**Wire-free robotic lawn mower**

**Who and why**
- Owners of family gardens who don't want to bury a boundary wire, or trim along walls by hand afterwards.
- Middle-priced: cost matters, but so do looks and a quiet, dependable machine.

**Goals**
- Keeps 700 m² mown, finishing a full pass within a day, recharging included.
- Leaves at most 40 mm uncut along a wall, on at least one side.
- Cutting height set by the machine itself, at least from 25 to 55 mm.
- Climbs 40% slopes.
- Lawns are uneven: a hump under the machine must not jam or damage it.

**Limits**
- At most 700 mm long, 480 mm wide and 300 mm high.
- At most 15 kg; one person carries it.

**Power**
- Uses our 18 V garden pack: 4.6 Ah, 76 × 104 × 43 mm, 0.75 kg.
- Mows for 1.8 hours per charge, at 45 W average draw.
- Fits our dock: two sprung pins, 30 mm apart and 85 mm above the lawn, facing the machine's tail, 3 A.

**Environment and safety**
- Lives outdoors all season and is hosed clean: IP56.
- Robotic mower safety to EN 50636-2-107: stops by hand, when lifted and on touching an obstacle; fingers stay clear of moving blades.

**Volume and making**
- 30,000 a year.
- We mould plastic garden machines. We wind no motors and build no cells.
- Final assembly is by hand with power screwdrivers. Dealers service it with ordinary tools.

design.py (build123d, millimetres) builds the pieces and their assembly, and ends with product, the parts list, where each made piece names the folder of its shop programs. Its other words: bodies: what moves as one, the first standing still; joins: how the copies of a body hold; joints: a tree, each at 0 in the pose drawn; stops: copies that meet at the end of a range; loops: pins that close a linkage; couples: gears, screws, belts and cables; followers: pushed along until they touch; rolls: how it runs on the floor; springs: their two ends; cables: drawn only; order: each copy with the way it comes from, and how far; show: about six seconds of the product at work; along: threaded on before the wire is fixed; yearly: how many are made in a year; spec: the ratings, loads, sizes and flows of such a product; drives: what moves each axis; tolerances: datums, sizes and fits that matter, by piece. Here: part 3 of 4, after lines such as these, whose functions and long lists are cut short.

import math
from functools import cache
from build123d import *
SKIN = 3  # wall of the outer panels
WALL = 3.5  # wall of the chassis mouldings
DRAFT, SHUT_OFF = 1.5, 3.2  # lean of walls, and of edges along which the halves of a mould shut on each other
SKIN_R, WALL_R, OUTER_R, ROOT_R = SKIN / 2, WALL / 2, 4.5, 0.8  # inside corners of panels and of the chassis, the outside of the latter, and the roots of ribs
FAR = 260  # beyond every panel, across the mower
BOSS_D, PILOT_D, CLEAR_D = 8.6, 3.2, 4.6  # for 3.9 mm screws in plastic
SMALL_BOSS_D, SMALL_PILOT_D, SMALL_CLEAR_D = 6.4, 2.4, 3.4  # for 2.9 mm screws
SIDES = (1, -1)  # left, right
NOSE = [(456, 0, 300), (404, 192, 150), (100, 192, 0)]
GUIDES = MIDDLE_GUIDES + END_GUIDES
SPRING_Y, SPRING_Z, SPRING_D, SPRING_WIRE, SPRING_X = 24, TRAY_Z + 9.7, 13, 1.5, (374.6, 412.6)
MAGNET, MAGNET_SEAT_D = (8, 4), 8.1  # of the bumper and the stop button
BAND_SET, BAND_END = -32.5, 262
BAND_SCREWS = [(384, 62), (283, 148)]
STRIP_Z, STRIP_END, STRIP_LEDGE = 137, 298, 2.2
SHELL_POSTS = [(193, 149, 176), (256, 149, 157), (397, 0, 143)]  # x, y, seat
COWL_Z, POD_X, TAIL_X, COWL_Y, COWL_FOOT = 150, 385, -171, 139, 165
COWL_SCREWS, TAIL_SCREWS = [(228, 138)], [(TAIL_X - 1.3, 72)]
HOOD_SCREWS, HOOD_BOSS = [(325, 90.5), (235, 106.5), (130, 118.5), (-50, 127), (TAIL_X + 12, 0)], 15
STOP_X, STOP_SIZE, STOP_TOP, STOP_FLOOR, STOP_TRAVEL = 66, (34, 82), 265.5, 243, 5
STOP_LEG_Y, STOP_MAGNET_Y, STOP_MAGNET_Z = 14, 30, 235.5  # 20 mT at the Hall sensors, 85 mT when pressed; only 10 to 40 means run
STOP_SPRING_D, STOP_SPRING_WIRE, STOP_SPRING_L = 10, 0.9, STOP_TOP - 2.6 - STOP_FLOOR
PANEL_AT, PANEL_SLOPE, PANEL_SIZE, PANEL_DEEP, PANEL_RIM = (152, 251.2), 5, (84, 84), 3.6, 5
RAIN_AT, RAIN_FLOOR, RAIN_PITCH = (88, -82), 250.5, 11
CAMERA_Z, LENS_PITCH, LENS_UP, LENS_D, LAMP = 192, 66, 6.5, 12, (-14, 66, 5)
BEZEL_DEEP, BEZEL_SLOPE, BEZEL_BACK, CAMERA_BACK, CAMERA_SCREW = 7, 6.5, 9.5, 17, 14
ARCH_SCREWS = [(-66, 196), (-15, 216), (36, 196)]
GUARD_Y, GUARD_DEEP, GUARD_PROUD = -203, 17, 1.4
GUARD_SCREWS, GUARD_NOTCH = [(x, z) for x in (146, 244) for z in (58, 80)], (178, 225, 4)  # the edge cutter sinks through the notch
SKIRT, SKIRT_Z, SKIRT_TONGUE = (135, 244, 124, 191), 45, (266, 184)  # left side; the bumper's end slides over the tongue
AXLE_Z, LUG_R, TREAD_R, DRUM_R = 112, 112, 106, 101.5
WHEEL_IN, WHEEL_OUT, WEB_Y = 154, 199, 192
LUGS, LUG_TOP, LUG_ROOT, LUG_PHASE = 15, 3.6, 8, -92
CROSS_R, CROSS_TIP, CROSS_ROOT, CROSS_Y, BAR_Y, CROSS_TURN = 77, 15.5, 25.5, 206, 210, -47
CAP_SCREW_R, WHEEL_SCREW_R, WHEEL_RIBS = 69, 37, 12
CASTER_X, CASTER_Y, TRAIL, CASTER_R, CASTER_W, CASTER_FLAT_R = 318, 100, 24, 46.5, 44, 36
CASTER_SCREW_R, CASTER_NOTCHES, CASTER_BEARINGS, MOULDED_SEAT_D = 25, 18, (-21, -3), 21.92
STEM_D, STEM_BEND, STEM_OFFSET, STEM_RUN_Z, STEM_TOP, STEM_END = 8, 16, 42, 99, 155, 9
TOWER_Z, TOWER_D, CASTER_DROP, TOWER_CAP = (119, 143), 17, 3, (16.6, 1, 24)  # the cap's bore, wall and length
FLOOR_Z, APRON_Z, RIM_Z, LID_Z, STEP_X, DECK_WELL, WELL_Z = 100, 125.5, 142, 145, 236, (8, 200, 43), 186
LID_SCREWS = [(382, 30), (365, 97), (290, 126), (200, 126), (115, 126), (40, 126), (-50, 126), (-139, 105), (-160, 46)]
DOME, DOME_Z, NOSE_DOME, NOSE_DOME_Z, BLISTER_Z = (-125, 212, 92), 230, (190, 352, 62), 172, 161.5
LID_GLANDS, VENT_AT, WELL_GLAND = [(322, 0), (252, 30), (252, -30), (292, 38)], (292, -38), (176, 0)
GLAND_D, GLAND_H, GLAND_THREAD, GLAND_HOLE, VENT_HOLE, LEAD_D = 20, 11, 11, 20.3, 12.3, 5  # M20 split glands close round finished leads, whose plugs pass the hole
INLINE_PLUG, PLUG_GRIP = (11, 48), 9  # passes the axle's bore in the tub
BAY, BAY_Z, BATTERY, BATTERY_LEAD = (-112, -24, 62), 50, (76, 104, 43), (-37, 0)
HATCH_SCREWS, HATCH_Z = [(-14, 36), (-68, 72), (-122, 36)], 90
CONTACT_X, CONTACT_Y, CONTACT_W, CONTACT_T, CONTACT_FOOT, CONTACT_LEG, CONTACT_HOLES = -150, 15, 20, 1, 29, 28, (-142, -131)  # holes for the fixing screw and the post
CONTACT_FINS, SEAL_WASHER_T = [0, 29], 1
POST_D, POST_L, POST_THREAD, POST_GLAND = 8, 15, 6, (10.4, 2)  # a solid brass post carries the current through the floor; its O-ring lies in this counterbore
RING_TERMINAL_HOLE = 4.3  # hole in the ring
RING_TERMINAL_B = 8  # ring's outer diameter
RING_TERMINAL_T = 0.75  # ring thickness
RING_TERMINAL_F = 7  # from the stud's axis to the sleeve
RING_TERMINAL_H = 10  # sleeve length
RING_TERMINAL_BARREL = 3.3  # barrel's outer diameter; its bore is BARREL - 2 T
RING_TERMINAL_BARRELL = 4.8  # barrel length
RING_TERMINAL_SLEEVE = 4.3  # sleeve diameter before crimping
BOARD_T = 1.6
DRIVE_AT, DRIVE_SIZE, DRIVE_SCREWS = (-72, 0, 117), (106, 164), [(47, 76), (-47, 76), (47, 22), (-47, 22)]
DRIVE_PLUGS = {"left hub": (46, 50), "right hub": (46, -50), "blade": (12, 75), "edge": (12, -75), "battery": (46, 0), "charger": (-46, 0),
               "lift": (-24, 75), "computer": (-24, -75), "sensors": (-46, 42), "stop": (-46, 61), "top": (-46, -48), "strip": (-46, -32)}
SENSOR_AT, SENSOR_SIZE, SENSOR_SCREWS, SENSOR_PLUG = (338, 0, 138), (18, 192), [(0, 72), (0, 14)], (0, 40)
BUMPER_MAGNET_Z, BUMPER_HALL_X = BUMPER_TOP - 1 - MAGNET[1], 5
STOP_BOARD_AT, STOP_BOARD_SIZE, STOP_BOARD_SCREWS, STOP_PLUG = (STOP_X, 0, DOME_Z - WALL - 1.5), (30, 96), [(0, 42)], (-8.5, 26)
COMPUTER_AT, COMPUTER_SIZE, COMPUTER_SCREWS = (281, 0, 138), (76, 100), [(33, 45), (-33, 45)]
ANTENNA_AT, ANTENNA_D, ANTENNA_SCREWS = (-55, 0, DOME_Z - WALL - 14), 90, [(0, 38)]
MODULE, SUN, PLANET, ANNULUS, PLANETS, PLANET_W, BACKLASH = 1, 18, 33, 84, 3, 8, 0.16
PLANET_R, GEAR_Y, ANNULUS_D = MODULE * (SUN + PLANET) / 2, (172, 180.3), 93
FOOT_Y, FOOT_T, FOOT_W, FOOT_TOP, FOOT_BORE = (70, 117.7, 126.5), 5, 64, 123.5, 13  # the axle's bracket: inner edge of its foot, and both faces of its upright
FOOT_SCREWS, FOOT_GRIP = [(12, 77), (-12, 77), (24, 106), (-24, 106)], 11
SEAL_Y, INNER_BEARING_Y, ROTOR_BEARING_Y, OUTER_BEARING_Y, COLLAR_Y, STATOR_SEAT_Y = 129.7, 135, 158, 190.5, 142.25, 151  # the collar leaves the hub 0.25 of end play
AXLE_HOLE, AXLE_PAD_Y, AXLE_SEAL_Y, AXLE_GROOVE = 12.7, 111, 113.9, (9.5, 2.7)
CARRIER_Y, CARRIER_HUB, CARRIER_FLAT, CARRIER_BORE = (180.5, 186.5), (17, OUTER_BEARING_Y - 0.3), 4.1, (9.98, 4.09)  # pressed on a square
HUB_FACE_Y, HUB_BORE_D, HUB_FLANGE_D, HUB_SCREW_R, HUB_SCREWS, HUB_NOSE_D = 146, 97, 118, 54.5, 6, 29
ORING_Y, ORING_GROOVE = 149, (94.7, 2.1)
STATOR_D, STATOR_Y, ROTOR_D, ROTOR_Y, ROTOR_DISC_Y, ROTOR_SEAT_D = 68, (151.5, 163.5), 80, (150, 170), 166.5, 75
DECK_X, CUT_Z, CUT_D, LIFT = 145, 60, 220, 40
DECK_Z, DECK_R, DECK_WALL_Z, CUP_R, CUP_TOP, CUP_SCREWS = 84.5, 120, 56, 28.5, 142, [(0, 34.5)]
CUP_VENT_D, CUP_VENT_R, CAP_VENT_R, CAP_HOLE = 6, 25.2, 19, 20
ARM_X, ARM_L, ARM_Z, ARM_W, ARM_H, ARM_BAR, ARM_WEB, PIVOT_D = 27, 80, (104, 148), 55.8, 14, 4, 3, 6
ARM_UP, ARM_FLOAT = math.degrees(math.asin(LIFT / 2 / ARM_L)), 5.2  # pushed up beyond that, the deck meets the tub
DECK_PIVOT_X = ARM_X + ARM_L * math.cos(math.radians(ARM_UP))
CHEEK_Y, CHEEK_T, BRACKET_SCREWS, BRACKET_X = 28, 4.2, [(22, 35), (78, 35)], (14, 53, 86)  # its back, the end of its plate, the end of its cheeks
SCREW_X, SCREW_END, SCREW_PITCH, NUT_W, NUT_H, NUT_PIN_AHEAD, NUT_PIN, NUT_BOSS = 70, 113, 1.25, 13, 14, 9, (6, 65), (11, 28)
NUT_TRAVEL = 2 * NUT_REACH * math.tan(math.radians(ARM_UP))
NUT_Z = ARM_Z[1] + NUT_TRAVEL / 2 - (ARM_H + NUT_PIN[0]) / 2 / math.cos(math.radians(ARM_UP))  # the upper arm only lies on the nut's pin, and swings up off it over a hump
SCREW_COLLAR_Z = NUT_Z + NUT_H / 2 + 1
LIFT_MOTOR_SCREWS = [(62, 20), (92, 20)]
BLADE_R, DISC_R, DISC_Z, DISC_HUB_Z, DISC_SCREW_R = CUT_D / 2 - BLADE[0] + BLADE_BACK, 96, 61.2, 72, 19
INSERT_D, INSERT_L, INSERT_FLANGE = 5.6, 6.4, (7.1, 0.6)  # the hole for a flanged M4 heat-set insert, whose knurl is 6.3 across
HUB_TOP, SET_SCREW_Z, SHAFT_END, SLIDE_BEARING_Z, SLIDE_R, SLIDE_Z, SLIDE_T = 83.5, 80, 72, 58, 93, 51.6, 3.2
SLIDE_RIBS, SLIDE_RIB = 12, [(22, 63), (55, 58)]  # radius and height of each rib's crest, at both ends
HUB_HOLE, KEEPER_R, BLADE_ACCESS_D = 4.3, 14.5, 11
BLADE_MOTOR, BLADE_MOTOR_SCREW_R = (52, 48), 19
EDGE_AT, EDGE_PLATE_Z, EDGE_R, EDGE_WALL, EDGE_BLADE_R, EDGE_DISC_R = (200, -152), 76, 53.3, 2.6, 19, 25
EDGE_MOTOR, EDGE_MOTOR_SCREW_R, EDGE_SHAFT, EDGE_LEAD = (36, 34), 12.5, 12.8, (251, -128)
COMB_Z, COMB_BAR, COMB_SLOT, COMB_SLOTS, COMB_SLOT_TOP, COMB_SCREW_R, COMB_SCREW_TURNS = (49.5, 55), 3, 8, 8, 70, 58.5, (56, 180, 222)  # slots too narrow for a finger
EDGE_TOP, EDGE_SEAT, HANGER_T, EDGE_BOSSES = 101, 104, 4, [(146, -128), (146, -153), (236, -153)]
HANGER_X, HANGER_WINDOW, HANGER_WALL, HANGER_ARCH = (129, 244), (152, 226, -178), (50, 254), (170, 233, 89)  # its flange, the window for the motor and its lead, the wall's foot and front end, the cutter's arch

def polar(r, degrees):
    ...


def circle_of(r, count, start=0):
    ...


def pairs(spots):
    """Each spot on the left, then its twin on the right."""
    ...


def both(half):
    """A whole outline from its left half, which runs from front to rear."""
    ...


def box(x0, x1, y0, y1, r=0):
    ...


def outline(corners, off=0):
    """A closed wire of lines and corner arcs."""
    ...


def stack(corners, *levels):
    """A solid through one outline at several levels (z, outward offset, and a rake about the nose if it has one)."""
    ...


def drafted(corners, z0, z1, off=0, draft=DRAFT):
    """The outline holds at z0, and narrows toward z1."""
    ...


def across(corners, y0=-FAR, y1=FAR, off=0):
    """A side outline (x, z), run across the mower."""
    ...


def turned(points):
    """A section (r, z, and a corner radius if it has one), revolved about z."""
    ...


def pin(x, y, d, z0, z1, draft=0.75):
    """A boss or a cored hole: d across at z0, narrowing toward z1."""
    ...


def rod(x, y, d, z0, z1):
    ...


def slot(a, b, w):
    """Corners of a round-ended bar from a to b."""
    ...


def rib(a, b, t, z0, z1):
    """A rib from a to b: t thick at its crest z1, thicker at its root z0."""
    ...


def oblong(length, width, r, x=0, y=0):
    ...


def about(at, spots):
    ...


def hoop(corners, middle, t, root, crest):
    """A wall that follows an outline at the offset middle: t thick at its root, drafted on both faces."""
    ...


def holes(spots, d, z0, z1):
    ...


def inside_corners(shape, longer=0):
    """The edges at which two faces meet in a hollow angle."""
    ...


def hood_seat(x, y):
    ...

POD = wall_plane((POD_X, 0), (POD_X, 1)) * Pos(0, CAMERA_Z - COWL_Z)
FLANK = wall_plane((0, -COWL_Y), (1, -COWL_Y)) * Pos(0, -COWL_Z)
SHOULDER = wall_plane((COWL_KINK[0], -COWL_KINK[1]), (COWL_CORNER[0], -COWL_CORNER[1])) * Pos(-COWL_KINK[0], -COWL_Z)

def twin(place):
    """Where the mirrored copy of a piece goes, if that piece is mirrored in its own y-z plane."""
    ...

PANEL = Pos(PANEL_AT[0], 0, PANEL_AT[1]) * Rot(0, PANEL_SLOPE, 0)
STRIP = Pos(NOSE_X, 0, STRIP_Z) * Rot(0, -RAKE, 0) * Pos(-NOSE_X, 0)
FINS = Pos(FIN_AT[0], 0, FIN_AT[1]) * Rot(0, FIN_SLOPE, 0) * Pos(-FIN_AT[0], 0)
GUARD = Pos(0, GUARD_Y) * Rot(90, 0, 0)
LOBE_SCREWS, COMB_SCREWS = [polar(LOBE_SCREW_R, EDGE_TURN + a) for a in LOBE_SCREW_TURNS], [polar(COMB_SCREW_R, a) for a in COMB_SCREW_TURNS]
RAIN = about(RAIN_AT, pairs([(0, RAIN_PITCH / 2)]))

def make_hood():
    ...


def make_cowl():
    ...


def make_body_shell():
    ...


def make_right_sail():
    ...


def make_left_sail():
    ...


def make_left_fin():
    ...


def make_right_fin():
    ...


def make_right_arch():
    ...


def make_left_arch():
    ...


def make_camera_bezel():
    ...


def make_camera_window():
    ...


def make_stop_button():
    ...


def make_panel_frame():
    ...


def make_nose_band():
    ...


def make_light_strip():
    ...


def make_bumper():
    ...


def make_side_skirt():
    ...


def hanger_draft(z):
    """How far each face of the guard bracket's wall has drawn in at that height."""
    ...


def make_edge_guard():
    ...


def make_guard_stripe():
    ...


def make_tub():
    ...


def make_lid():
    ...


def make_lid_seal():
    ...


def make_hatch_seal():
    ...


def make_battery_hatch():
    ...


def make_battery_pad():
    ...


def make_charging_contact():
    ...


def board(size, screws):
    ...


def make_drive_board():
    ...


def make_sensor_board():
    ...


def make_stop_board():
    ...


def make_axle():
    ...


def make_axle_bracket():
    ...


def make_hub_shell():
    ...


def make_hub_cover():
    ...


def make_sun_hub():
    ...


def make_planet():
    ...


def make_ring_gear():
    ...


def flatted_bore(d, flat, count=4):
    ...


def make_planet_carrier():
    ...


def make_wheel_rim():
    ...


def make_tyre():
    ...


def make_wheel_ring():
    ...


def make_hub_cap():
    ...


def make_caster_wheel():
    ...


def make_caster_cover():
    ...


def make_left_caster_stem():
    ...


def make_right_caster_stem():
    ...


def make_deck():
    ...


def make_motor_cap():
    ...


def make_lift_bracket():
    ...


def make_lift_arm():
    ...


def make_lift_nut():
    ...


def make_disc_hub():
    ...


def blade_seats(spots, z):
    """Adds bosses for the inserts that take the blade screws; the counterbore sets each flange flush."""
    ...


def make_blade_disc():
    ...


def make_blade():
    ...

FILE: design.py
def make_sliding_disc():
    z, seat, r, recess = SLIDE_Z, SLIDE_BEARING_Z, MOULDED_SEAT_D / 2, KEEPER_R + 5
    with BuildPart() as disc:
        add(turned([(r + 0.06, seat + 0.5), (r + 0.4, seat), (recess, seat), (recess + 0.4, z), (SLIDE_R - 12, z, 20), (SLIDE_R, z + 1.2), (SLIDE_R - 0.1, z + SLIDE_T), (recess + 3.3, z + SLIDE_T, 1),
                    (recess + 2.9, seat + 2.8, 1.5), (14, seat + 2.8), (13.7, seat + 9), (9.6, seat + 9), (9.5, seat + 7), (r, seat + 7), (r, seat + 4.5)]))
        (inner, high), (outer, low) = SLIDE_RIB
        web = turned([(13, seat + 1), (recess + 1.5, seat + 1), (recess + 1.5, z + 1), (outer + 3, z + 1), (outer, low), (inner, high), (13, high)])
        add(web & Compound([rib(polar(12.5, a), polar(outer + 4, a), 1.6, z, high + 1) for a in ((k + 0.5) * 360 / SLIDE_RIBS for k in range(SLIDE_RIBS))]))
        # three screws with washers keep the bearing in; two holes let a key reach the blades' screws
        add([pin(x, y, SMALL_BOSS_D - 0.4, seat + 7.6, seat + 1, -1) for x, y in circle_of(KEEPER_R, 3, 90)])
        add([pin(x, y, SMALL_PILOT_D, seat, seat + 6.4, 0.55) for x, y in circle_of(KEEPER_R, 3, 90)], mode=Mode.SUBTRACT)
        add([pin(x, y, BLADE_ACCESS_D, z + 5, z - 1, 1) for x, y in circle_of(BLADE_R, 2, 90)], mode=Mode.SUBTRACT)
    return disc.part


# ---------------------------------------------------------------- edge cutter


def deck_bite(z0, z1, draft):
    """The room of the deck's guard wall, about the edge cutter's axis."""
    return pin(DECK_X - EDGE_AT[0], -EDGE_AT[1], 2 * DECK_R + 0.8, z0, z1, draft)


def edge_ears(z0, z1):
    return [drafted(slot(polar(EDGE_R + 3.2, a), polar(COMB_SCREW_R, a), 10), z0, z1, draft=0.6) for a in COMB_SCREW_TURNS]


def make_edge_housing():
    top = EDGE_PLATE_Z + SKIN
    with BuildPart() as housing:
        add([pin(0, 0, 2 * EDGE_R, EDGE_PLATE_Z, top, DRAFT), *edge_ears(EDGE_PLATE_Z, top)])
        # a collar round the motor, which centres the housing in the deck's lobe; it is open at one side to drain
        add(turned([(EDGE_MOTOR[0] / 2 + 0.2, top - 1), (EDGE_MOTOR[0] / 2 + 1.7, top - 1), (EDGE_MOTOR[0] / 2 + 1.6, DECK_Z + 2), (EDGE_MOTOR[0] / 2 + 0.35, DECK_Z + 2)]))
        add(drafted(box(-30, 0, -2, 2), top, DECK_Z + 3, draft=-2), mode=Mode.SUBTRACT)
        add([pin(x, y, BOSS_D, top + 9, top - 1, -1) for x, y in COMB_SCREWS])
        add([pin(x, y, PILOT_D - 0.1, EDGE_PLATE_Z, top + 10, -0.55) for x, y in COMB_SCREWS] + [deck_bite(EDGE_PLATE_Z - 0.1, top + 1, -DRAFT)], mode=Mode.SUBTRACT)
        holes([(0, 0)], 10, EDGE_PLATE_Z - 1, top + 1)
        holes([(-EDGE_DISC_R, 0)], 5, EDGE_PLATE_Z - 1, top + 1)
        holes(LOBE_SCREWS, CLEAR_D, EDGE_PLATE_Z - 1, top + 1)
        holes(circle_of(EDGE_MOTOR_SCREW_R, 4, 45), SMALL_CLEAR_D, EDGE_PLATE_Z - 1, top + 1)
    return housing.part


def comb_room():
    """The room in which the edge blades run, and its opening toward the deck's wall."""
    return [pin(0, 0, 2 * (EDGE_R - EDGE_WALL) + 0.6, EDGE_PLATE_Z + 1, COMB_Z[1], SHUT_OFF), deck_bite(COMB_Z[1], EDGE_PLATE_Z + 1, -SHUT_OFF)]


def make_edge_comb():
    """A basket round and under the edge blades. Standing grass runs into its slots from the front; a finger can't."""
    under, pitch = COMB_Z[0], COMB_BAR + COMB_SLOT
    with BuildPart() as comb:
        add(turned([(0, under), (EDGE_R - 3, under), (EDGE_R - 0.2, under + 2.8), (EDGE_R + 0.04, EDGE_PLATE_Z), (0, EDGE_PLATE_Z)]))
        add(edge_ears(EDGE_PLATE_Z, EDGE_PLATE_Z - SKIN))
        add(comb_room(), mode=Mode.SUBTRACT)
        for y in ((k - (COMB_SLOTS - 1) / 2) * pitch for k in range(COMB_SLOTS)):
            rear = COMB_SLOT / 2 - math.sqrt((EDGE_R - EDGE_WALL - 1.5) ** 2 - (abs(y) + COMB_SLOT / 2) ** 2)
            add(drafted(slot((rear, y), (2 * EDGE_R, y), COMB_SLOT), under, COMB_SLOT_TOP, draft=0.6), mode=Mode.SUBTRACT)
        holes(COMB_SCREWS, CLEAR_D, EDGE_PLATE_Z - SKIN - 1, EDGE_PLATE_Z + 1)
    return comb.part


def make_guard_bracket():
    (x0, x1), (rear, front, outer), (foot, end), (left, right, crown) = HANGER_X, HANGER_WINDOW, HANGER_WALL, HANGER_ARCH
    inner, wall = -SKIRT[2] + 3, GUARD_Y + HANGER_T
    flange = [(x0, wall - 2, 0), (x1, wall - 2, 0), (x1, -143, 3), (front, -143, 3), (front, outer, 10), (rear, outer, 10), (rear, inner, 3), (x0, inner, 3)]
    with BuildPart() as bracket:
        add([drafted(plan, EDGE_SEAT, z, -hanger_draft(EDGE_SEAT), 0.55) for plan, z in ((flange, EDGE_TOP), (box(x0, end, GUARD_Y, wall, 1), foot))])
        add(drafted(box(left, right, -FAR, 0), foot - 1, crown, draft=3), mode=Mode.SUBTRACT)
        fillet(inside_corners(bracket, 20), WALL_R)
        add([rib((x, wall - 1), (x, tip), 2, EDGE_TOP + 1, foot) & Solid.extrude(Plane.YZ * Face(outline([(GUARD_Y, low, 0), (inner, EDGE_TOP - high, 0), (inner, EDGE_SEAT, 0), (GUARD_Y, EDGE_SEAT, 0)])), (end, 0, 0))
             for x, tip, low, high in ((x0 + 4, inner - 4, foot + 6, 6), (x1 - 2, -147, crown - 1, 2))])
        fillet(inside_corners(bracket, 20).filter_by_position(Axis.X, x0, x1 - 2), ROOT_R)
        holes(EDGE_BOSSES, CLEAR_D, EDGE_TOP - 1, EDGE_SEAT + 1)
        add([GUARD * rod(x, z, CLEAR_D, -HANGER_T - 1, 1) for x, z in GUARD_SCREWS], mode=Mode.SUBTRACT)
    return bracket.part


def make_edge_disc():
    z, head = DISC_Z, EDGE_PLATE_Z - EDGE_SHAFT
    with BuildPart() as disc:
        add([pin(0, 0, 2 * EDGE_DISC_R, z, z + SKIN), pin(0, 0, 11.5, z + 1, z + 12)])
        extrude(Pos(0, 0, head + SKIN) * flatted_bore(5.06, 2.03, 1), 10, mode=Mode.SUBTRACT)
        add([pin(0, 0, 6.4, head, z - 1, -1), rod(0, 0, SMALL_CLEAR_D, z, head + SKIN)], mode=Mode.SUBTRACT)
        blade_seats(circle_of(EDGE_BLADE_R, 2), z)
    return disc.part


# ---------------------------------------------------------------- springs, standard parts and bought units


def revolved(*points, less=()):
    with BuildPart() as part:
        add(turned(points))
        if less:
            add(less, mode=Mode.SUBTRACT)
    return part.part


def ring(bore, outside, z0, z1):
    return revolved((bore / 2, z0), (outside / 2, z0), (outside / 2, z1), (bore / 2, z1))


def hex_bar(af, z0, z1):
    return stack([(x, y, 0) for x, y in circle_of(af / math.sqrt(3), 6)], (z0, 0), (z1, 0))


def make_bumper_spring():
    return ring(SPRING_D - 2 * SPRING_WIRE, SPRING_D, 0, SPRING_X[1] - SPRING_X[0])


def make_stop_spring():
    return ring(STOP_SPRING_D - 2 * STOP_SPRING_WIRE, STOP_SPRING_D, 0, STOP_SPRING_L)


def make_tapping_screw(d, length):
    head, high = 1.9 * d, 0.83 * d
    return revolved((0, -length), (0.1 * d, -length), (d / 2, 0.8 * d - length), (d / 2, 0), (head / 2, 0), (head / 2, 0.58 * high), (0.33 * head, high), (0, high), less=hex_bar(0.7 * d, high / 2, high))


def make_button_screw(d, length):
    head, high = 1.9 * d, 0.55 * d
    return revolved((0, -length), (0.39 * d, -length), (d / 2, 0.12 * d - length), (d / 2, 0), (head / 2, 0), (head / 2, 0.15 * high), (0.43 * head, 0.55 * high), (0.22 * head, high), (0, high), less=hex_bar(0.63 * d, 0.4 * high, high))


def make_shoulder_screw(shoulder, thread, head):
    """M4 with a 5 mm shoulder; the shoulder's end seats on z = 0."""
    return revolved((0, -thread), (1.55, -thread), (2, 0.5 - thread), (2, 0), (2.5, 0), (2.5, shoulder), (4.5, shoulder), (4.5, shoulder + head), (0, shoulder + head), less=hex_bar(2.5, shoulder + head / 2, shoulder + head))


def make_set_screw():
    return revolved((0, -6), (1.5, -6), (2, -5.5), (2, 0), (0, 0), less=hex_bar(2, -2, 0))


def make_nut(d, af, high):
    with BuildPart() as nut:
        add(hex_bar(af, 0, high))
        holes([(0, 0)], d, 0, high)
    return nut.part


def make_inner_ring(bore, outside, width):
    r, race = bore / 2, (bore + 0.32 * (outside - bore)) / 2
    return revolved((r + 0.3, 0), (race, 0), (race, width), (r + 0.3, width), (r, width - 0.3), (r, 0.3))


def make_outer_ring(bore, outside, width):
    r, race = outside / 2, (bore + 0.32 * (outside - bore)) / 2 + 0.1
    return revolved((race, 0), (r - 0.3, 0), (r, 0.3), (r, width - 0.3), (r - 0.3, width), (race, width))


def make_o_ring(bore, cord_d):
    with BuildPart() as seal:
        Torus((bore + cord_d) / 2, cord_d / 2)
    return seal.part


def make_shaft_seal():
    return revolved((7.5, 0), (11.6, 0), (12, 0.6), (12, 5), (11, 5), (11, 1.3), (9, 1.3), (8.8, 4.2), (7.5, 4.2), (7.5, 3.3), (8, 1.6))


def make_grommet(hole, bore, panel):
    r = hole / 2
    return revolved((bore / 2, 2), (bore / 2, -panel - 2), (r - 0.4, -panel - 2), (r + 0.8, -panel - 0.5), (r + 0.8, -panel), (r, -panel), (r, 0), (r + 2, 0), (r + 2, 2, 0.8))


def make_gland():
    with BuildPart() as gland:
        add([rod(0, 0, GLAND_D, -GLAND_THREAD, 0), hex_bar(24, 0, 6), pin(0, 0, GLAND_D, 6, GLAND_H, 20)])
        holes([(0, 0)], LEAD_D, -GLAND_THREAD, GLAND_H)
        holes([(0, 0)], 14, -GLAND_THREAD, 0)
    return gland.part


def make_contact_post():
    return revolved((0, 0), (POST_D / 2 - 0.4, 0), (POST_D / 2, 0.4), (POST_D / 2, POST_L - 1), (POST_D / 2 - 0.4, POST_L), (0, POST_L), less=[rod(0, 0, 4, z, z + POST_THREAD) for z in (0, POST_L - POST_THREAD)])


def make_blade_insert():
    """As set: its knurl has melted into the wall of the hole"""
    (flange, thick), r = INSERT_FLANGE, INSERT_D / 2
    return revolved((2, -INSERT_L), (r, -INSERT_L), (r, -thick), (flange / 2, -thick), (flange / 2, 0), (2, 0))


def make_vent_plug():
    with BuildPart() as plug:
        add([rod(0, 0, 12, -10, 0), hex_bar(17, 0, 4), pin(0, 0, 15, 4, 7, 10)])
        holes([(0, 0)], 6, -10, 4)
    return plug.part


def make_inline_plug():
    """Both halves as mated, along z, each moulded over its cable's end."""
    r, half = INLINE_PLUG[0] / 2, INLINE_PLUG[1] / 2
    end = [(0, half - PLUG_GRIP), (LEAD_D / 2, half - PLUG_GRIP), (LEAD_D / 2, half), (3.6, half), (4.6, half - PLUG_GRIP), (4.6, 5), (r, 5)]
    return revolved(*((u, -z) for u, z in end), *end[::-1])


def make_tower_cap():
    bore, wall, length = TOWER_CAP
    return revolved((bore / 2 - 0.05, -length), (bore / 2 + wall, -length), (bore / 2 + wall, wall, 1.5), (0, wall), (0, 0), (bore / 2 - 0.05, 0, 0.5))


def make_ring_terminal_terminal():
    with BuildPart() as terminal:
        with BuildSketch():
            Circle(RING_TERMINAL_B / 2)
            with Locations((RING_TERMINAL_F / 2 - 0.1, 0)):
                Rectangle(RING_TERMINAL_F - 0.2, 0.85 * RING_TERMINAL_BARREL)  # the neck, which runs into the barrel
            Circle(RING_TERMINAL_HOLE / 2, mode=Mode.SUBTRACT)
        extrude(amount=RING_TERMINAL_T)
        with BuildSketch(Plane.YZ.offset(RING_TERMINAL_F - 0.8)):
            with Locations((0, RING_TERMINAL_BARREL / 2)):
                Circle(RING_TERMINAL_BARREL / 2)
                Circle(RING_TERMINAL_BARREL / 2 - RING_TERMINAL_T, mode=Mode.SUBTRACT)
        extrude(amount=RING_TERMINAL_BARRELL)
    return terminal.part


def make_ring_terminal_sleeve():
    with BuildPart() as sleeve:
        with BuildSketch(Plane.YZ.offset(RING_TERMINAL_F)):
            with Locations((0, RING_TERMINAL_BARREL / 2)):
                Circle(RING_TERMINAL_SLEEVE / 2)
                Circle(RING_TERMINAL_BARREL / 2 + 0.03, mode=Mode.SUBTRACT)
        extrude(amount=RING_TERMINAL_H)
        fillet(sleeve.edges().filter_by(GeomType.CIRCLE).group_by(Axis.X)[-1].sort_by(SortBy.RADIUS)[-1], 0.2)
    return sleeve.part


def make_flanged_bush():
    return revolved((4.04, -9), (4.6, -9), (5, -8.2), (5, 0), (7.5, 0), (7.5, 1), (4.04, 1))


def make_dowel(d, length):
    return revolved((0, -length / 2), (d / 2 - 0.2, -length / 2), (d / 2, 0.6 - length / 2), (d / 2, length / 2 - 0.6), (d / 2 - 0.2, length / 2), (0, length / 2))


def make_pivot_pin():
    r, grip = PIVOT_D / 2, 2 * (CHEEK_Y + CHEEK_T) + 0.2
    return revolved((0, -grip - 3), (r - 0.6, -grip - 3), (r, -grip - 2.4), (r, -grip - 0.75), (2.5, -grip - 0.75), (2.5, -grip), (r, -grip), (r, 0), (5, 0), (5, 2), (0, 2))


def make_e_clip():
    return revolved((2.5, 0), (5.5, 0), (5.5, 0.7), (2.5, 0.7), less=stack(box(0, 7, -2.1, 2.1), (0, 0), (1, 0)))


def make_stator():
    (z0, z1), r = STATOR_Y, STATOR_D / 2
    slots = [Rot(0, 0, k * 20) * stack(box(r - 3, r + 1, -1, 1), (z0 - 3, 0), (z1 + 3, 0)) for k in range(18)]
    return revolved((5.98, STATOR_SEAT_Y + 0.4), (6.4, STATOR_SEAT_Y), (17, STATOR_SEAT_Y), (18, z0 - 2.5), (r - 4, z0 - 2.5, 1.5), (r - 3, z0), (r, z0), (r, z1), (r - 3, z1), (r - 4, z1 + 2.2, 1.5), (14, z1 + 2.2), (14, ROTOR_BEARING_Y - 1.2), (5.98, ROTOR_BEARING_Y - 1.2), less=slots)


def make_magnet_ring():
    gap, seat = STATOR_D / 2 + 0.5, ROTOR_SEAT_D / 2 - 0.03
    return revolved((gap, ROTOR_Y[0]), (ROTOR_D / 2, ROTOR_Y[0]), (ROTOR_D / 2, ROTOR_Y[1]), (seat + 0.5, ROTOR_Y[1]), (seat, ROTOR_Y[1] - 0.5), (seat, ROTOR_DISC_Y), (gap, ROTOR_DISC_Y))


def make_motor_case(d, length, shaft, screw_r, screw_d):
    """A face-mounted motor: its face on z = 0, the shaft pointing down."""
    tapped = [rod(x, y, screw_d, 0, 6.5) for x, y in circle_of(screw_r, 4, 45)]
    return revolved((shaft / 2 + 0.05, 0), (d / 2, 0, 1), (d / 2, length, 2), (0, length), (0, length - 6), (shaft / 2 + 0.05, length - 6), less=tapped)


def make_motor_shaft(d, inside, outside, flat, screw_d):
    cuts = [stack(box(-d, d, flat, d), (-outside, 0), (-4, 0)), rod(0, 0, screw_d, -outside, 7 - outside)]
    return revolved((0, -outside), (d / 2 - 0.3, -outside), (d / 2, 0.3 - outside), (d / 2, inside), (0, inside), less=cuts)


def make_lift_motor():
    """Worm gear motor, its output axis on z and its flange on z = 0."""
    with BuildPart() as motor:
        add([stack(box(-15, 31, -16, 16, 3), (0, 0), (22, 0)), stack(box(-14, 28, -24.5, 24.5, 3), (0, 0), (2, 0)), Pos(0, 3, 13) * Rot(0, 90, 0) * rod(0, 0, 24.4, 30, 72)])
        holes([(0, 0)], 10.1, 0, 18)
        holes(about((-SCREW_X, 0), pairs(LIFT_MOTOR_SCREWS)), SMALL_CLEAR_D, 0, 2)
    return motor.part


def make_lift_screw():
    collar, end = SCREW_COLLAR_Z - WELL_Z - WALL, SCREW_END - WELL_Z - WALL
    return revolved((0, end), (3.3, end), (4, end + 0.7), (4, collar), (5, collar), (5, 17.9), (0, 17.9))


def make_battery():
    with BuildPart() as pack:
        with BuildSketch():
            RectangleRounded(*BATTERY[:2], 8)
        extrude(amount=BATTERY[2])
        chamfer(pack.edges().filter_by(Plane.XY), 1.5)
    return pack.part


def make_computer():
    with BuildPart() as module:
        add(board(COMPUTER_SIZE, COMPUTER_SCREWS))
        add([stack(oblong(56, 70, 2), (BOARD_T, 0), (7, 0)), *(stack(oblong(56, 2, 0, 0, y), (7, 0), (17, 0)) for y in range(-32, 33, 8))])
    return module.part


def make_antenna():
    return revolved((0, -BOARD_T), (ANTENNA_D / 2, -BOARD_T), (ANTENNA_D / 2, 0), (28, 0), (28, 5), (20, 5), (20, 10), (0, 10), less=[rod(x, y, 3.2, -2, 1) for x, y in pairs(ANTENNA_SCREWS)])


def make_camera():
    eyes, screws = ([(side * u, LENS_UP) for side in SIDES] for u in (LENS_PITCH / 2, CAMERA_SCREW))
    with BuildPart() as camera:
        add(stack(oblong(88, 22, 4, 0, LENS_UP), (-CAMERA_BACK - 3, 0), (-CAMERA_BACK, 0)))
        add([stack(oblong(w, 18, 2, u, LENS_UP), (-CAMERA_BACK - 11, 0), (-CAMERA_BACK - 3, 0)) for u, w in ((-31, 22), (0, 18), (31, 22))])
        add([Pos(u, v) * turned([(0, -CAMERA_BACK), (LENS_D / 2, -CAMERA_BACK), (LENS_D / 2, -8.4), (4.2, -8.4), (4.2, -8.8), (2.5, -7.5, 4), (0, -7.4)]) for u, v in eyes])
        holes(screws, SMALL_CLEAR_D, -CAMERA_BACK - 4, -CAMERA_BACK)
    return camera.part


def make_lamp():
    with BuildPart() as lamp:
        add([stack(oblong(LAMP[1] + 4, LAMP[2] + 4, 2, 0, LAMP[0]), (-BEZEL_BACK - 2, 0), (-BEZEL_BACK, 0)), stack(oblong(LAMP[1] - 2, LAMP[2] - 1.6, 1.2, 0, LAMP[0]), (-BEZEL_BACK, 0), (-BEZEL_DEEP - 0.6, 0))])
    return lamp.part


def make_keypad():
    with BuildPart() as keypad:
        add(stack(oblong(*PANEL_SIZE, 16), (0, -PANEL_RIM - 0.3), (1.4, -PANEL_RIM - 0.3)))
        add([drafted(oblong(18, 18, 6, x, y), 1.4, 2.4, draft=30) for x, y in pairs([(-14, 15), (14, 15)])])
    return keypad.part


def make_led_tape():
    with BuildPart() as tape:
        add(hoop(both(NOSE), BAND_SET + 0.85, 1.7, -3.4, 1.8))
        add(across(box(STRIP_END + 4, 500, -20, 20)), mode=Mode.INTERSECT)
    return tape.part


# ---------------------------------------------------------------- where things go

OVER = Rot(180, 0, 0)
HUBS = [Pos(0, 0, AXLE_Z) * Rot(0, 0, turn) * Rot(90, 0, 0) for turn in (180, 0)]
WHEELS = [hub * Rot(0, 0, CROSS_TURN) for hub in HUBS]
SWIVELS = [Pos(CASTER_X, side * CASTER_Y) for side in SIDES]
CASTERS = [swivel * Pos(-TRAIL, 0, CASTER_R) * Rot(0, 0, turn) * Rot(90, 0, 0) * Rot(0, 0, 60) for swivel, turn in zip(SWIVELS, (180, 0))]
DECK, EDGE = Pos(DECK_X, 0), Pos(*EDGE_AT)
PIVOTS = [(ARM_X, z) for z in ARM_Z] + [(DECK_PIVOT_X, z + LIFT / 2) for z in ARM_Z]
BLADES = [DECK * Rot(0, 0, a) * Pos(BLADE_R, 0, CUT_Z) for a in (0, 120, 240)] + [EDGE * Rot(0, 0, a) * Pos(EDGE_BLADE_R, 0, CUT_Z) for a in (0, 180)]
GLANDS = [Pos(*WELL_GLAND, WELL_Z + WALL)] + [Pos(x, y, NOSE_DOME_Z) for x, y in LID_GLANDS]
CONTACT_SCREWS, POSTS = (pairs([(x, CONTACT_Y)]) for x in CONTACT_HOLES)
TERMINALS = [Pos(x, y, FLOOR_Z + POST_L) * Rot(0, 0, side * 90) for (x, y), side in zip(POSTS, SIDES)]
PLUGS = {"left hub": ((-2, 46, AXLE_Z), (0, -1, 0)), "right hub": ((-2, -46, AXLE_Z), (0, 1, 0)), "edge": ((210, -126, 115), (1, 0, 0)),  # middle and way
         "camera": ((282, -78, 154.5), (1, 0, 0)), "top": ((252, 69, 154.5), (1, 0, 0)), "strip": ((278, 82, 154.5), (1, 0, 0))}
BAY_X, SEAT_UP, LIFT_TURN = sum(BAY[:2]) / 2, DISC_Z - CUT_Z, NUT_TRAVEL / SCREW_PITCH * 360
BEARING_6902, BEARING_6800, BEARING_608 = (15, 28, 7), (10, 19, 5), (8, 22, 7)


def down(spots, z):
    """Places of screws that are driven downward, their heads on z."""
    return [Pos(x, y, z) for x, y in spots]


def up(spots, z):
    return [Pos(x, y, z) * OVER for x, y in spots]


def on_each(frames, places):
    return [frame * place for frame in frames for place in places]


if __name__ == "__main__":
    screw, small_screw, small_washer = make_tapping_screw(3.9, 13), make_tapping_screw(2.9, 9.5), ring(3.2, 9, 0, 0.8)
    m4x10, m4x8, m3x8 = make_button_screw(4, 10), make_button_screw(4, 8), make_button_screw(3, 8)
    inner_608, outer_608, lock_washer = make_inner_ring(*BEARING_608), make_outer_ring(*BEARING_608), ring(7.91, 12.4, 0, 1)

    def at_each(places, piece):
        return [place * piece for place in places]

    assembly = Compound(children=[
        Pos() * make_tub(),  # Tub-1
        Pos() * make_lid(),  # Lid-1
        Pos(0, 0, LID_Z) * make_lid_seal(),  # Lid seal-1
        *at_each(down(pairs(LID_SCREWS), LID_Z + WALL), screw),  # Lid screw
        *at_each(GLANDS, make_gland()),  # Cable gland
        Pos(*VENT_AT, NOSE_DOME_Z) * make_vent_plug(),  # Vent plug-1
        *at_each(on_each(GLANDS, [Pos(0, 0, -WALL) * OVER]), make_nut(GLAND_D, 26, 6)),  # Gland nut
        Pos(*VENT_AT, NOSE_DOME_Z - WALL) * OVER * make_nut(12, 18, 6),  # Vent nut-1
        Pos() * make_battery_hatch(),  # Battery hatch-1
        Pos(0, 0, FLOOR_Z) * make_hatch_seal(),  # Hatch seal-1
        *at_each(up(pairs(HATCH_SCREWS), HATCH_Z - WALL), screw),  # Hatch screw
        Pos(BAY_X, 0, BAY_Z + WALL) * make_battery(),  # Battery-1
        Pos(BAY_X - 5, 0, BAY_Z + WALL + BATTERY[2]) * make_battery_pad(),  # Battery pad-1
        *at_each(down(pairs([(CONTACT_X, CONTACT_Y)]), FLOOR_Z), make_charging_contact()),  # Charging contact
        *at_each(up(CONTACT_SCREWS, FLOOR_Z - CONTACT_T), screw),  # Contact screw
        *at_each(down(POSTS, FLOOR_Z), make_contact_post()),  # Contact post
        *at_each(down(POSTS, FLOOR_Z + POST_GLAND[1] / 2), make_o_ring(POST_D, 1.5)),  # Post O-ring
        *at_each(up(POSTS, FLOOR_Z - CONTACT_T) + down(POSTS, FLOOR_Z + POST_L + RING_TERMINAL_T), make_button_screw(4, 6)),  # Post screw, thread lock
        *at_each(TERMINALS, make_ring_terminal_terminal()),  # Ring terminal
        *at_each(TERMINALS, make_ring_terminal_sleeve()),  # Terminal sleeve
        *at_each([Plane(at, z_dir=way).location for at, way in PLUGS.values()], make_inline_plug()),  # Cable plug
        Pos(*DRIVE_AT) * make_drive_board(),  # Drive board-1
        Pos(*SENSOR_AT) * make_sensor_board(),  # Sensor board-1
        Pos(*STOP_BOARD_AT) * OVER * make_stop_board(),  # Stop board-1
        Pos(*COMPUTER_AT) * make_computer(),  # Navigation computer-1
        Pos(*ANTENNA_AT) * make_antenna(),  # RTK antenna-1
        *at_each([place for at, spots in ((DRIVE_AT, DRIVE_SCREWS), (SENSOR_AT, SENSOR_SCREWS), (COMPUTER_AT, COMPUTER_SCREWS)) for place in down(about(at, pairs(spots)), at[2] + BOARD_T)], small_screw),  # Board screw
        *at_each([place for at, spots in ((STOP_BOARD_AT, STOP_BOARD_SCREWS), (ANTENNA_AT, ANTENNA_SCREWS)) for place in up(about(at, pairs(spots)), at[2] - BOARD_T)], small_screw),  # Roof screw
        Pos() * make_hood(),  # Hood-1
        *at_each([Pos(x, y, hood_seat(x, y) - SKIN) * OVER for x, y in pairs(HOOD_SCREWS)], screw),  # Hood screw
        Pos() * make_cowl(),  # Cowl-1
        *at_each(up(pairs(COWL_SCREWS), COWL_FOOT - SKIN), screw),  # Cowl screw
        *at_each(up(pairs(TAIL_SCREWS), APRON_Z), screw),  # Tail screw
        FLANK * make_right_arch(),  # Right wheel arch-1
        twin(FLANK) * make_left_arch(),  # Left wheel arch-1
        *at_each([frame * Pos(way * x, z, -SKIN) * OVER for frame, way in ((FLANK, 1), (twin(FLANK), -1)) for x, z in ARCH_SCREWS], screw),  # Arch screw
        Pos() * make_body_shell(),  # Body shell-1
        *at_each([Pos(x, y, seat - SKIN) * OVER for x, y, seat in pairs(SHELL_POSTS)], screw),  # Shell screw
        SHOULDER * make_right_sail(),  # Right shoulder panel-1
        twin(SHOULDER) * make_left_sail(),  # Left shoulder panel-1
        FINS * make_left_fin(),  # Left fin-1
        FINS * make_right_fin(),  # Right fin-1
        POD * make_camera_bezel(),  # Camera bezel-1
        POD * make_camera_window(),  # Camera window-1
        POD * make_camera(),  # Stereo camera-1
        POD * make_lamp(),  # Headlamp-1
        *at_each(on_each([POD], up([(side * CAMERA_SCREW, LENS_UP) for side in SIDES], -CAMERA_BACK - 3)), small_screw),  # Camera screw
        Pos(STOP_X, 0) * make_stop_button(),  # Stop button-1
        Pos(STOP_X, 0, STOP_FLOOR) * make_stop_spring(),  # Stop spring-1
        *at_each(up(pairs([(STOP_X, STOP_LEG_Y)]), STOP_FLOOR - SKIN), small_washer),  # Stop washer
        *at_each(up(pairs([(STOP_X, STOP_LEG_Y)]), STOP_FLOOR - SKIN - 0.8), small_screw),  # Stop screw
        *at_each(down(pairs([(STOP_X, STOP_MAGNET_Y)]), STOP_MAGNET_Z) + [Pos(SENSOR_AT[0], 0, BUMPER_MAGNET_Z)], revolved(*box(0, MAGNET[0] / 2, 0, MAGNET[1]))),  # Magnet
        PANEL * make_panel_frame(),  # Panel frame-1
        PANEL * make_keypad(),  # Keypad-1
        *at_each(down(RAIN, RAIN_FLOOR), m3x8),  # Rain sensor electrode
        *at_each(up(RAIN, RAIN_FLOOR - SKIN), make_nut(3, 5.5, 2.4)),  # Electrode nut
        Pos() * make_nose_band(),  # Nose band-1
        *at_each(up(pairs(BAND_SCREWS), APRON_Z), screw),  # Band screw
        STRIP * make_light_strip(),  # Light strip-1
        STRIP * make_led_tape(),  # LED tape-1
        Pos() * make_bumper(),  # Bumper-1
        *at_each([Pos(SPRING_X[0], side * SPRING_Y, SPRING_Z) * Rot(0, 90, 0) for side in SIDES], make_bumper_spring()),  # Bumper spring
        *at_each([Pos(x, y, z - 0.3) * OVER for x, y, z in pairs(GUIDES)], ring(4.3, 15, 0, 1)),  # Bumper washer
        *at_each([Pos(x, y, z - 1.3) * OVER for x, y, z in pairs(GUIDES)], screw),  # Bumper screw
        Pos() * make_side_skirt(),  # Side skirt-1
        *at_each(up([(x, -y) for x, y in EDGE_BOSSES], EDGE_TOP), screw),  # Skirt screw
        *at_each(HUBS, make_axle()),  # Axle

        *at_each(on_each(HUBS, [Pos(0, 0, AXLE_SEAL_Y)]), make_o_ring(AXLE_GROOVE[0], 2)),  # Axle O-ring
        *at_each(HUBS, make_axle_bracket()),  # Axle bracket
        *at_each(up(pairs(FOOT_SCREWS), FLOOR_Z - FOOT_T), make_tapping_screw(3.9, FOOT_T + FOOT_GRIP)),  # Foot screw
        *at_each(HUBS, make_stator()),  # Hub stator
        *at_each(HUBS, make_magnet_ring()),  # Hub rotor
        *at_each(HUBS, make_sun_hub()),  # Sun hub
        *at_each(on_each(HUBS, [Pos(0, 0, ROTOR_BEARING_Y + k * BEARING_6800[2]) for k in range(2)]), make_inner_ring(*BEARING_6800)),  # Rotor bearing inner ring
        *at_each(on_each(HUBS, [Pos(0, 0, ROTOR_BEARING_Y + k * BEARING_6800[2]) for k in range(2)]), make_outer_ring(*BEARING_6800)),  # Rotor bearing outer ring
        *at_each(on_each(HUBS, [Rot(0, 0, k * 360 / PLANETS) * Pos(PLANET_R, 0) for k in range(PLANETS)]), make_planet()),  # Planet
        *at_each(on_each(HUBS, up(circle_of(PLANET_R, PLANETS), CARRIER_Y[0])), make_shoulder_screw(6, 6, 4)),  # Planet screw, thread lock
        *at_each(HUBS, make_planet_carrier()),  # Planet carrier
        *at_each(HUBS, make_ring_gear()),  # Ring gear
        *at_each(WHEELS, make_hub_shell()),  # Hub shell
        *at_each(WHEELS, make_hub_cover()),  # Hub cover
        *at_each(on_each(HUBS, [Pos(0, 0, ORING_Y)]), make_o_ring(ORING_GROOVE[0], 1.5)),  # Hub O-ring
        *at_each(on_each(HUBS, [Pos(0, 0, SEAL_Y)]), make_shaft_seal()),  # Hub shaft seal
        *at_each(on_each(HUBS, [Pos(0, 0, INNER_BEARING_Y)]), make_inner_ring(*BEARING_6902)),  # Cover bearing inner ring
        *at_each(on_each(HUBS, [Pos(0, 0, INNER_BEARING_Y)]), make_outer_ring(*BEARING_6902)),  # Cover bearing outer ring
        *at_each(on_each(HUBS, [Pos(0, 0, OUTER_BEARING_Y)]), inner_608),  # Shell bearing inner ring
        *at_each(on_each(HUBS, [Pos(0, 0, OUTER_BEARING_Y)]), outer_608),  # Shell bearing outer ring
        *at_each(on_each(WHEELS, up(circle_of(HUB_SCREW_R, HUB_SCREWS), HUB_FACE_Y - 3.5)), make_button_screw(3, 10)),  # Hub screw, thread lock
        *at_each(WHEELS, make_wheel_rim()),  # Wheel rim
        *at_each(on_each(HUBS, [Rot(0, 0, LUG_PHASE)]), make_tyre()),  # Tyre
        *at_each(on_each(WHEELS, down(circle_of(WHEEL_SCREW_R, 4), WEB_Y + WALL)), m4x10),  # Wheel screw, thread lock
        *at_each(WHEELS, make_wheel_ring()),  # Wheel ring
        *at_each(WHEELS, make_hub_cap()),  # Hub cap
        *at_each(on_each(WHEELS, up(circle_of(CAP_SCREW_R, 4), WEB_Y)), small_screw),  # Cap screw
        SWIVELS[0] * make_left_caster_stem(),  # Left caster stem-1
        SWIVELS[1] * make_right_caster_stem(),  # Right caster stem-1
        *at_each(on_each(SWIVELS, [Pos(0, 0, TOWER_Z[0]) * OVER, Pos(0, 0, TOWER_Z[1])]), make_flanged_bush()),  # Caster bush
        *at_each(on_each(SWIVELS, [Pos(0, 0, TOWER_Z[0] - 1) * OVER]), ring(7.92, 16, 0, 3)),  # Stem collar
        *at_each(on_each(SWIVELS, [Pos(0, 0, TOWER_Z[1] + 1 + CASTER_DROP)]), lock_washer),  # Stem lock washer
        *at_each(on_each(SWIVELS, [Pos(0, 0, TOWER_Z[1] + 2 + CASTER_DROP)]), ring(8.1, 15, 0, 4)),  # Lift magnet
        *at_each(on_each(SWIVELS, [Pos(0, 0, STEM_TOP + 1.5)]), make_tower_cap()),  # Tower cap
        *at_each(CASTERS, make_caster_wheel()),  # Caster wheel
        *at_each(CASTERS, make_caster_cover()),  # Caster wheel cover
        *at_each(on_each(CASTERS, down(circle_of(CASTER_SCREW_R, 3), 1.5)), small_screw),  # Caster screw
        *at_each(on_each(CASTERS, [Pos(0, 0, z) for z in CASTER_BEARINGS]), inner_608),  # Caster bearing inner ring
        *at_each(on_each(CASTERS, [Pos(0, 0, z) for z in CASTER_BEARINGS]), outer_608),  # Caster bearing outer ring
        *at_each(on_each(CASTERS, [Pos(0, 0, CASTER_BEARINGS[0]) * OVER, Pos(0, 0, CASTER_BEARINGS[1] + BEARING_608[2])]), lock_washer),  # Caster lock washer
        Pos() * make_lift_bracket(),  # Lift bracket-1
        *at_each(down(pairs(BRACKET_SCREWS), WELL_Z + WALL), ring(4, 9, 0, SEAL_WASHER_T)),  # Sealing washer
        *at_each(down(pairs(BRACKET_SCREWS), WELL_Z + WALL + SEAL_WASHER_T), screw),  # Bracket screw
        *at_each([Pos(ARM_X, 0, z) * Rot(0, -ARM_UP, 0) for z in ARM_Z], make_lift_arm()),  # Lift arm
        *at_each([Pos(x, -CHEEK_Y - CHEEK_T, z) * Rot(90, 0, 0) for x, z in PIVOTS], make_pivot_pin()),  # Pivot pin
        *at_each([Pos(x, CHEEK_Y + CHEEK_T + 0.22, z) * Rot(-90, 0, 0) * Rot(0, 0, 90) for x, z in PIVOTS], make_e_clip()),  # Pivot clip
        Pos(SCREW_X, 0, WELL_Z + WALL) * make_lift_motor(),  # Lift motor-1
        Pos(SCREW_X, 0, WELL_Z + WALL) * make_lift_screw(),  # Lift screw-1
        Pos(SCREW_X, 0, WELL_Z + 2.1) * make_o_ring(10, 2),  # Lift O-ring-1
        *at_each(down(pairs(LIFT_MOTOR_SCREWS), WELL_Z + WALL + 2), small_screw),  # Lift motor screw
        Pos(SCREW_X, 0, NUT_Z) * make_lift_nut(),  # Lift nut-1
        Pos(SCREW_X + NUT_PIN_AHEAD, 0, NUT_Z) * Rot(90, 0, 0) * make_dowel(*NUT_PIN),  # Nut pin-1
        DECK * make_deck(),  # Deck-1
        Pos(DECK_X, 0, DECK_Z + WALL) * make_motor_case(*BLADE_MOTOR, 8, BLADE_MOTOR_SCREW_R, 4),  # Blade motor-1
        Pos(DECK_X, 0, DECK_Z + WALL) * make_motor_shaft(8, BLADE_MOTOR[1] - 6.1, DECK_Z + WALL - SHAFT_END, 3.5, 4),  # Blade motor shaft-1
        *at_each(on_each([DECK], up(circle_of(BLADE_MOTOR_SCREW_R, 4, 45), DECK_Z)), m4x8),  # Blade motor screw, thread lock
        DECK * make_motor_cap(),  # Motor cap-1
        *at_each(on_each([DECK], down(pairs(CUP_SCREWS), CUP_TOP + SKIN)), small_screw),  # Cup screw
        Pos(DECK_X, 0, CUP_TOP + SKIN) * make_grommet(CAP_HOLE, LEAD_D, SKIN),  # Cap grommet-1
        DECK * make_disc_hub(),  # Disc hub-1
        DECK * Pos(0, 9.5, SET_SCREW_Z) * Rot(-90, 0, 0) * make_set_screw(),  # Hub set screw, thread lock-1
        DECK * make_blade_disc(),  # Blade disc-1
        *at_each(on_each([DECK], up(circle_of(DISC_SCREW_R, 3, 30), DISC_HUB_Z - SKIN)), m4x8),  # Disc screw, thread lock
        DECK * Pos(0, 0, SLIDE_BEARING_Z - 0.8) * OVER * make_button_screw(4, 20),  # Centre screw, thread lock-1
        *at_each(on_each([DECK], up(circle_of(KEEPER_R, 3, 90), SLIDE_BEARING_Z)), small_washer),  # Keeper washer
        *at_each(on_each([DECK], up(circle_of(KEEPER_R, 3, 90), SLIDE_BEARING_Z - 0.8)), make_tapping_screw(2.9, 6.5)),  # Keeper screw
        DECK * Pos(0, 0, SLIDE_BEARING_Z) * OVER * ring(4.3, 9, 0, 0.8),  # Disc washer-1
        DECK * make_sliding_disc(),  # Sliding disc-1
        DECK * Pos(0, 0, SLIDE_BEARING_Z) * inner_608,  # Slide bearing inner ring-1
        DECK * Pos(0, 0, SLIDE_BEARING_Z) * outer_608,  # Slide bearing outer ring-1
        *at_each(BLADES, make_blade()),  # Blade
        *at_each(on_each(BLADES, [Pos(0, 0, SEAT_UP) * OVER]), make_blade_insert()),  # Blade insert
        *at_each(on_each(BLADES, [Pos(0, 0, SEAT_UP) * OVER]), make_shoulder_screw(SEAT_UP, 6, 2)),  # Blade screw, thread lock
        EDGE * make_edge_housing(),  # Edge housing-1
        *at_each(on_each([EDGE], up(LOBE_SCREWS, EDGE_PLATE_Z)), screw),  # Housing screw
        EDGE * make_edge_comb(),  # Edge comb-1
        *at_each(on_each([EDGE], up(COMB_SCREWS, EDGE_PLATE_Z - SKIN)), screw),  # Comb screw
        Pos(*EDGE_AT, EDGE_PLATE_Z + SKIN) * make_motor_case(*EDGE_MOTOR, 5, EDGE_MOTOR_SCREW_R, 3),  # Edge motor-1
        Pos(*EDGE_AT, EDGE_PLATE_Z + SKIN) * make_motor_shaft(5, EDGE_MOTOR[1] - 6.1, EDGE_SHAFT, 2, 3),  # Edge motor shaft-1
        *at_each(on_each([EDGE], up(circle_of(EDGE_MOTOR_SCREW_R, 4, 45), EDGE_PLATE_Z) + up([(0, 0)], EDGE_PLATE_Z - EDGE_SHAFT)), m3x8),  # Edge motor screw, thread lock
        EDGE * make_edge_disc(),  # Edge disc-1
        Pos() * make_guard_bracket(),  # Guard bracket-1
        *at_each(up(EDGE_BOSSES, EDGE_TOP), screw),  # Hanger screw
        GUARD * make_edge_guard(),  # Edge guard-1
        GUARD * make_guard_stripe(),  # Guard insert-1
        *at_each([GUARD * Pos(x, z, hanger_draft(z) - HANGER_T) * OVER for x, z in GUARD_SCREWS], screw),  # Guard screw
    ])


def made(folder, material, finish, **more):
    return {"folder": folder, "material": material, "finish": finish, **more}


def bought(name, material=None, finish=None, grams=None, **more):
    return {key: value for key, value in {"bought": name, "material": material, "finish": finish, "grams": grams, **more}.items() if value}


def stainless(name):
    return bought(name, finish="stainless steel")


def thread(male, d, pitch, a, b):
    return {"male": male, "d": d, "pitch": pitch, "from": list(a), "to": list(b)}


def tapped(spots, d, pitch, z0, z1):
    return [thread(False, d, pitch, (x, y, z0), (x, y, z1)) for x, y in spots]


def seats(band, face, *rounds, fits=(), flats=()):
    """Seats (r, z) that are held to a band about their size as drawn, fits (r, z, band), and faces (x, y, z, plus or minus) held in place; the face and the first seat are the datums."""
    spots = [[r, 0, z] for r, z in rounds]
    features = [{"at": at, "size": band, "ra": 0.8} for at in spots] + [{"at": [r, 0, z], "size": size} for r, z, size in fits] + [{"at": at, "place": within} for *at, within in flats]
    return {"general": "ISO 2768-mK", "datums": [list(face), spots[0]], "features": features}


def copies(name, count, first=1):
    return [f"{name}-{first + k}" for k in range(count)]


def share(name, count, k):
    """The copies that belong to the left (k = 0) or the right (k = 1) of two like groups."""
    return copies(name, count, 1 + k * count)


def one(*names, k=0):
    return [f"{name}-{k + 1}" for name in names]


def put(what, way=None, travel=30):
    return {"put": [what] if isinstance(what, str) else what, **({"from": list(way), "travel": travel} if way else {})}


def bearing(name, number):
    return [f"{name} bearing inner ring-{number}", f"{name} bearing outer ring-{number}"]


def hinge(name, on, at, axis, **more):
    return {"name": name, "type": "hinge", "on": on, "moves": name, "at": list(at), "axis": list(axis), **more}


ABOVE, BELOW, AHEAD, BEHIND, LEFT, RIGHT = (0, 0, 1), (0, 0, -1), (1, 0, 0), (-1, 0, 0), (0, 1, 0), (0, -1, 0)
HANDS = list(enumerate(zip(("left", "right"), SIDES)))
BLACK, GREY, DARK, RED = "#1b1b1d plastic", "#9a9a9e plastic", "#2c2c2e plastic", "#c0281e plastic"
HUB_MOTOR = "frameless brushless outer-rotor motor 18 V 30 W, stator 68 x 12, 1.1 N m, 260 rpm, with Hall sensors"
BLADE_DRIVE = "brushless motor 18 V 45 W, 52 x 48, 2800 rpm, sealed IP67, with Hall sensors"
EDGE_DRIVE = "brushless motor 18 V 25 W, 36 x 34, 3500 rpm, sealed IP67, with Hall sensors"
LIFT_DRIVE = "worm gear motor 18 V 3 W, 150 rpm, 0.2 N m, 46 x 32, flanged, M8 lead screw output, with encoder and suppression capacitors"
BIG_SCREWS = ["Lid", "Hatch", "Hood", "Cowl", "Tail", "Arch", "Shell", "Band", "Bumper", "Skirt", "Contact", "Bracket", "Housing", "Comb", "Hanger", "Guard"]
SMALL_SCREWS = ["Board", "Roof", "Camera", "Stop", "Cap", "Caster", "Lift motor", "Cup"]
BEARINGS = {"Rotor": (6800, BEARING_6800), "Cover": (6902, BEARING_6902), **dict.fromkeys(("Shell", "Caster", "Slide"), (608, BEARING_608))}


def hub_steps(k, side):
    out, inward = (0, side, 0), (0, -side, 0)
    name, hand = lambda piece: f"{piece}-{k + 1}", ("left", "right")[k]
    return [
        {"group": f"{hand} rotor", "steps": [put(name("Sun hub")), put(bearing("Rotor", 2 * k + 2), inward), put(bearing("Rotor", 2 * k + 1), inward), put(name("Hub rotor"), inward)]},
        {"group": f"{hand} planets", "steps": [put(name("Planet carrier")), put(share("Planet", PLANETS, k), inward), put(share("Planet screw, thread lock", PLANETS, k), inward)]},
        {"group": f"{hand} hub shell", "steps": [put(name("Hub shell")), put(bearing("Shell", k + 1), inward, 55), put(name("Ring gear"), inward, 45)]},
        {"group": f"{hand} hub cover", "steps": [put(name("Hub cover")), put(name("Hub shaft seal"), out), put(bearing("Cover", k + 1), out), put(name("Hub O-ring"), out)]},
        {"group": f"{hand} tread", "steps": [put(name("Wheel rim")), put(name("Tyre"), out, 55)]},
        {"group": f"{hand} wheel", "steps": [
            put(name("Axle")), put(name("Hub stator"), out, 55), put(f"@{hand} rotor", out, 55), put(f"@{hand} planets", out), put(f"@{hand} hub shell", out, 60),
            put(f"@{hand} hub cover", inward, 50), put(share("Hub screw, thread lock", HUB_SCREWS, k), inward), put(name("Axle bracket"), inward, 65), put(name("Axle O-ring"), inward, 50),
            put(f"@{hand} tread", out, 55), put(share("Wheel screw, thread lock", 4, k), out), put(name("Wheel ring"), out), put(name("Hub cap"), out), put(share("Cap screw", 4, k), inward, 50)]},
    ]


def caster_steps(k, side):
    out, inward, hand = (0, side, 0), (0, -side, 0), ("Left", "Right")[k]
    return [
        {"group": f"{hand} caster wheel", "steps": [put(f"Caster wheel-{k + 1}"), put(bearing("Caster", 2 * k + 1), inward), put(bearing("Caster", 2 * k + 2), out)]},
        {"group": f"{hand} caster", "steps": [put(f"{hand} caster stem-1"), put(f"Stem collar-{k + 1}", ABOVE, 50), put(f"Caster lock washer-{2 * k + 1}", out, 40), put(f"@{hand} caster wheel", out, 40),
                                              put(f"Caster lock washer-{2 * k + 2}", out), put(f"Caster wheel cover-{k + 1}", out), put(share("Caster screw", 3, k), out)]},
    ]


def plug(name):
    (x, y), (x0, y0, z) = DRIVE_PLUGS[name], DRIVE_AT
    return x0 + x, y0 + y, z + BOARD_T + 0.5


def cable(d, *points, finish="black rubber"):
    """Points (x, y, z, direction), on the frame unless a body is named after them."""
    return {"d": d, "finish": finish, "through": [[body[0] if body else "frame", [x, y, z], list(way)] for x, y, z, way, *body in points]}


def with_return(d, *points, finish):
    """Supply and signal cores, with the black return beside them."""
    return [cable(d, *((x, y + side * d / 2, *rest) for x, y, *rest in points), finish=colour) for side, colour in zip(SIDES, (finish, "black plastic"))]


def into(name, aside=0):
    x, y, z = plug(name)
    return x, y + aside, z, BELOW


def on_pod(u, v, w, way):
    return (*(POD * Pos(u, v, w)).position, way)


def through_gland(k, way):
    x, y, z = GLANDS[k].position
    return [(x, y, z + dz, way) for dz in (0, GLAND_H)[::way[2]]]


def plug_end(name, end):
    """Where a cable enters an in-line plug (end = -1) or leaves it (1)."""
    at, way = PLUGS[name]
    return [(*(Vector(at) + Vector(way) * (end * (INLINE_PLUG[1] / 2 - depth))), way) for depth in (PLUG_GRIP, 0)[::end]]
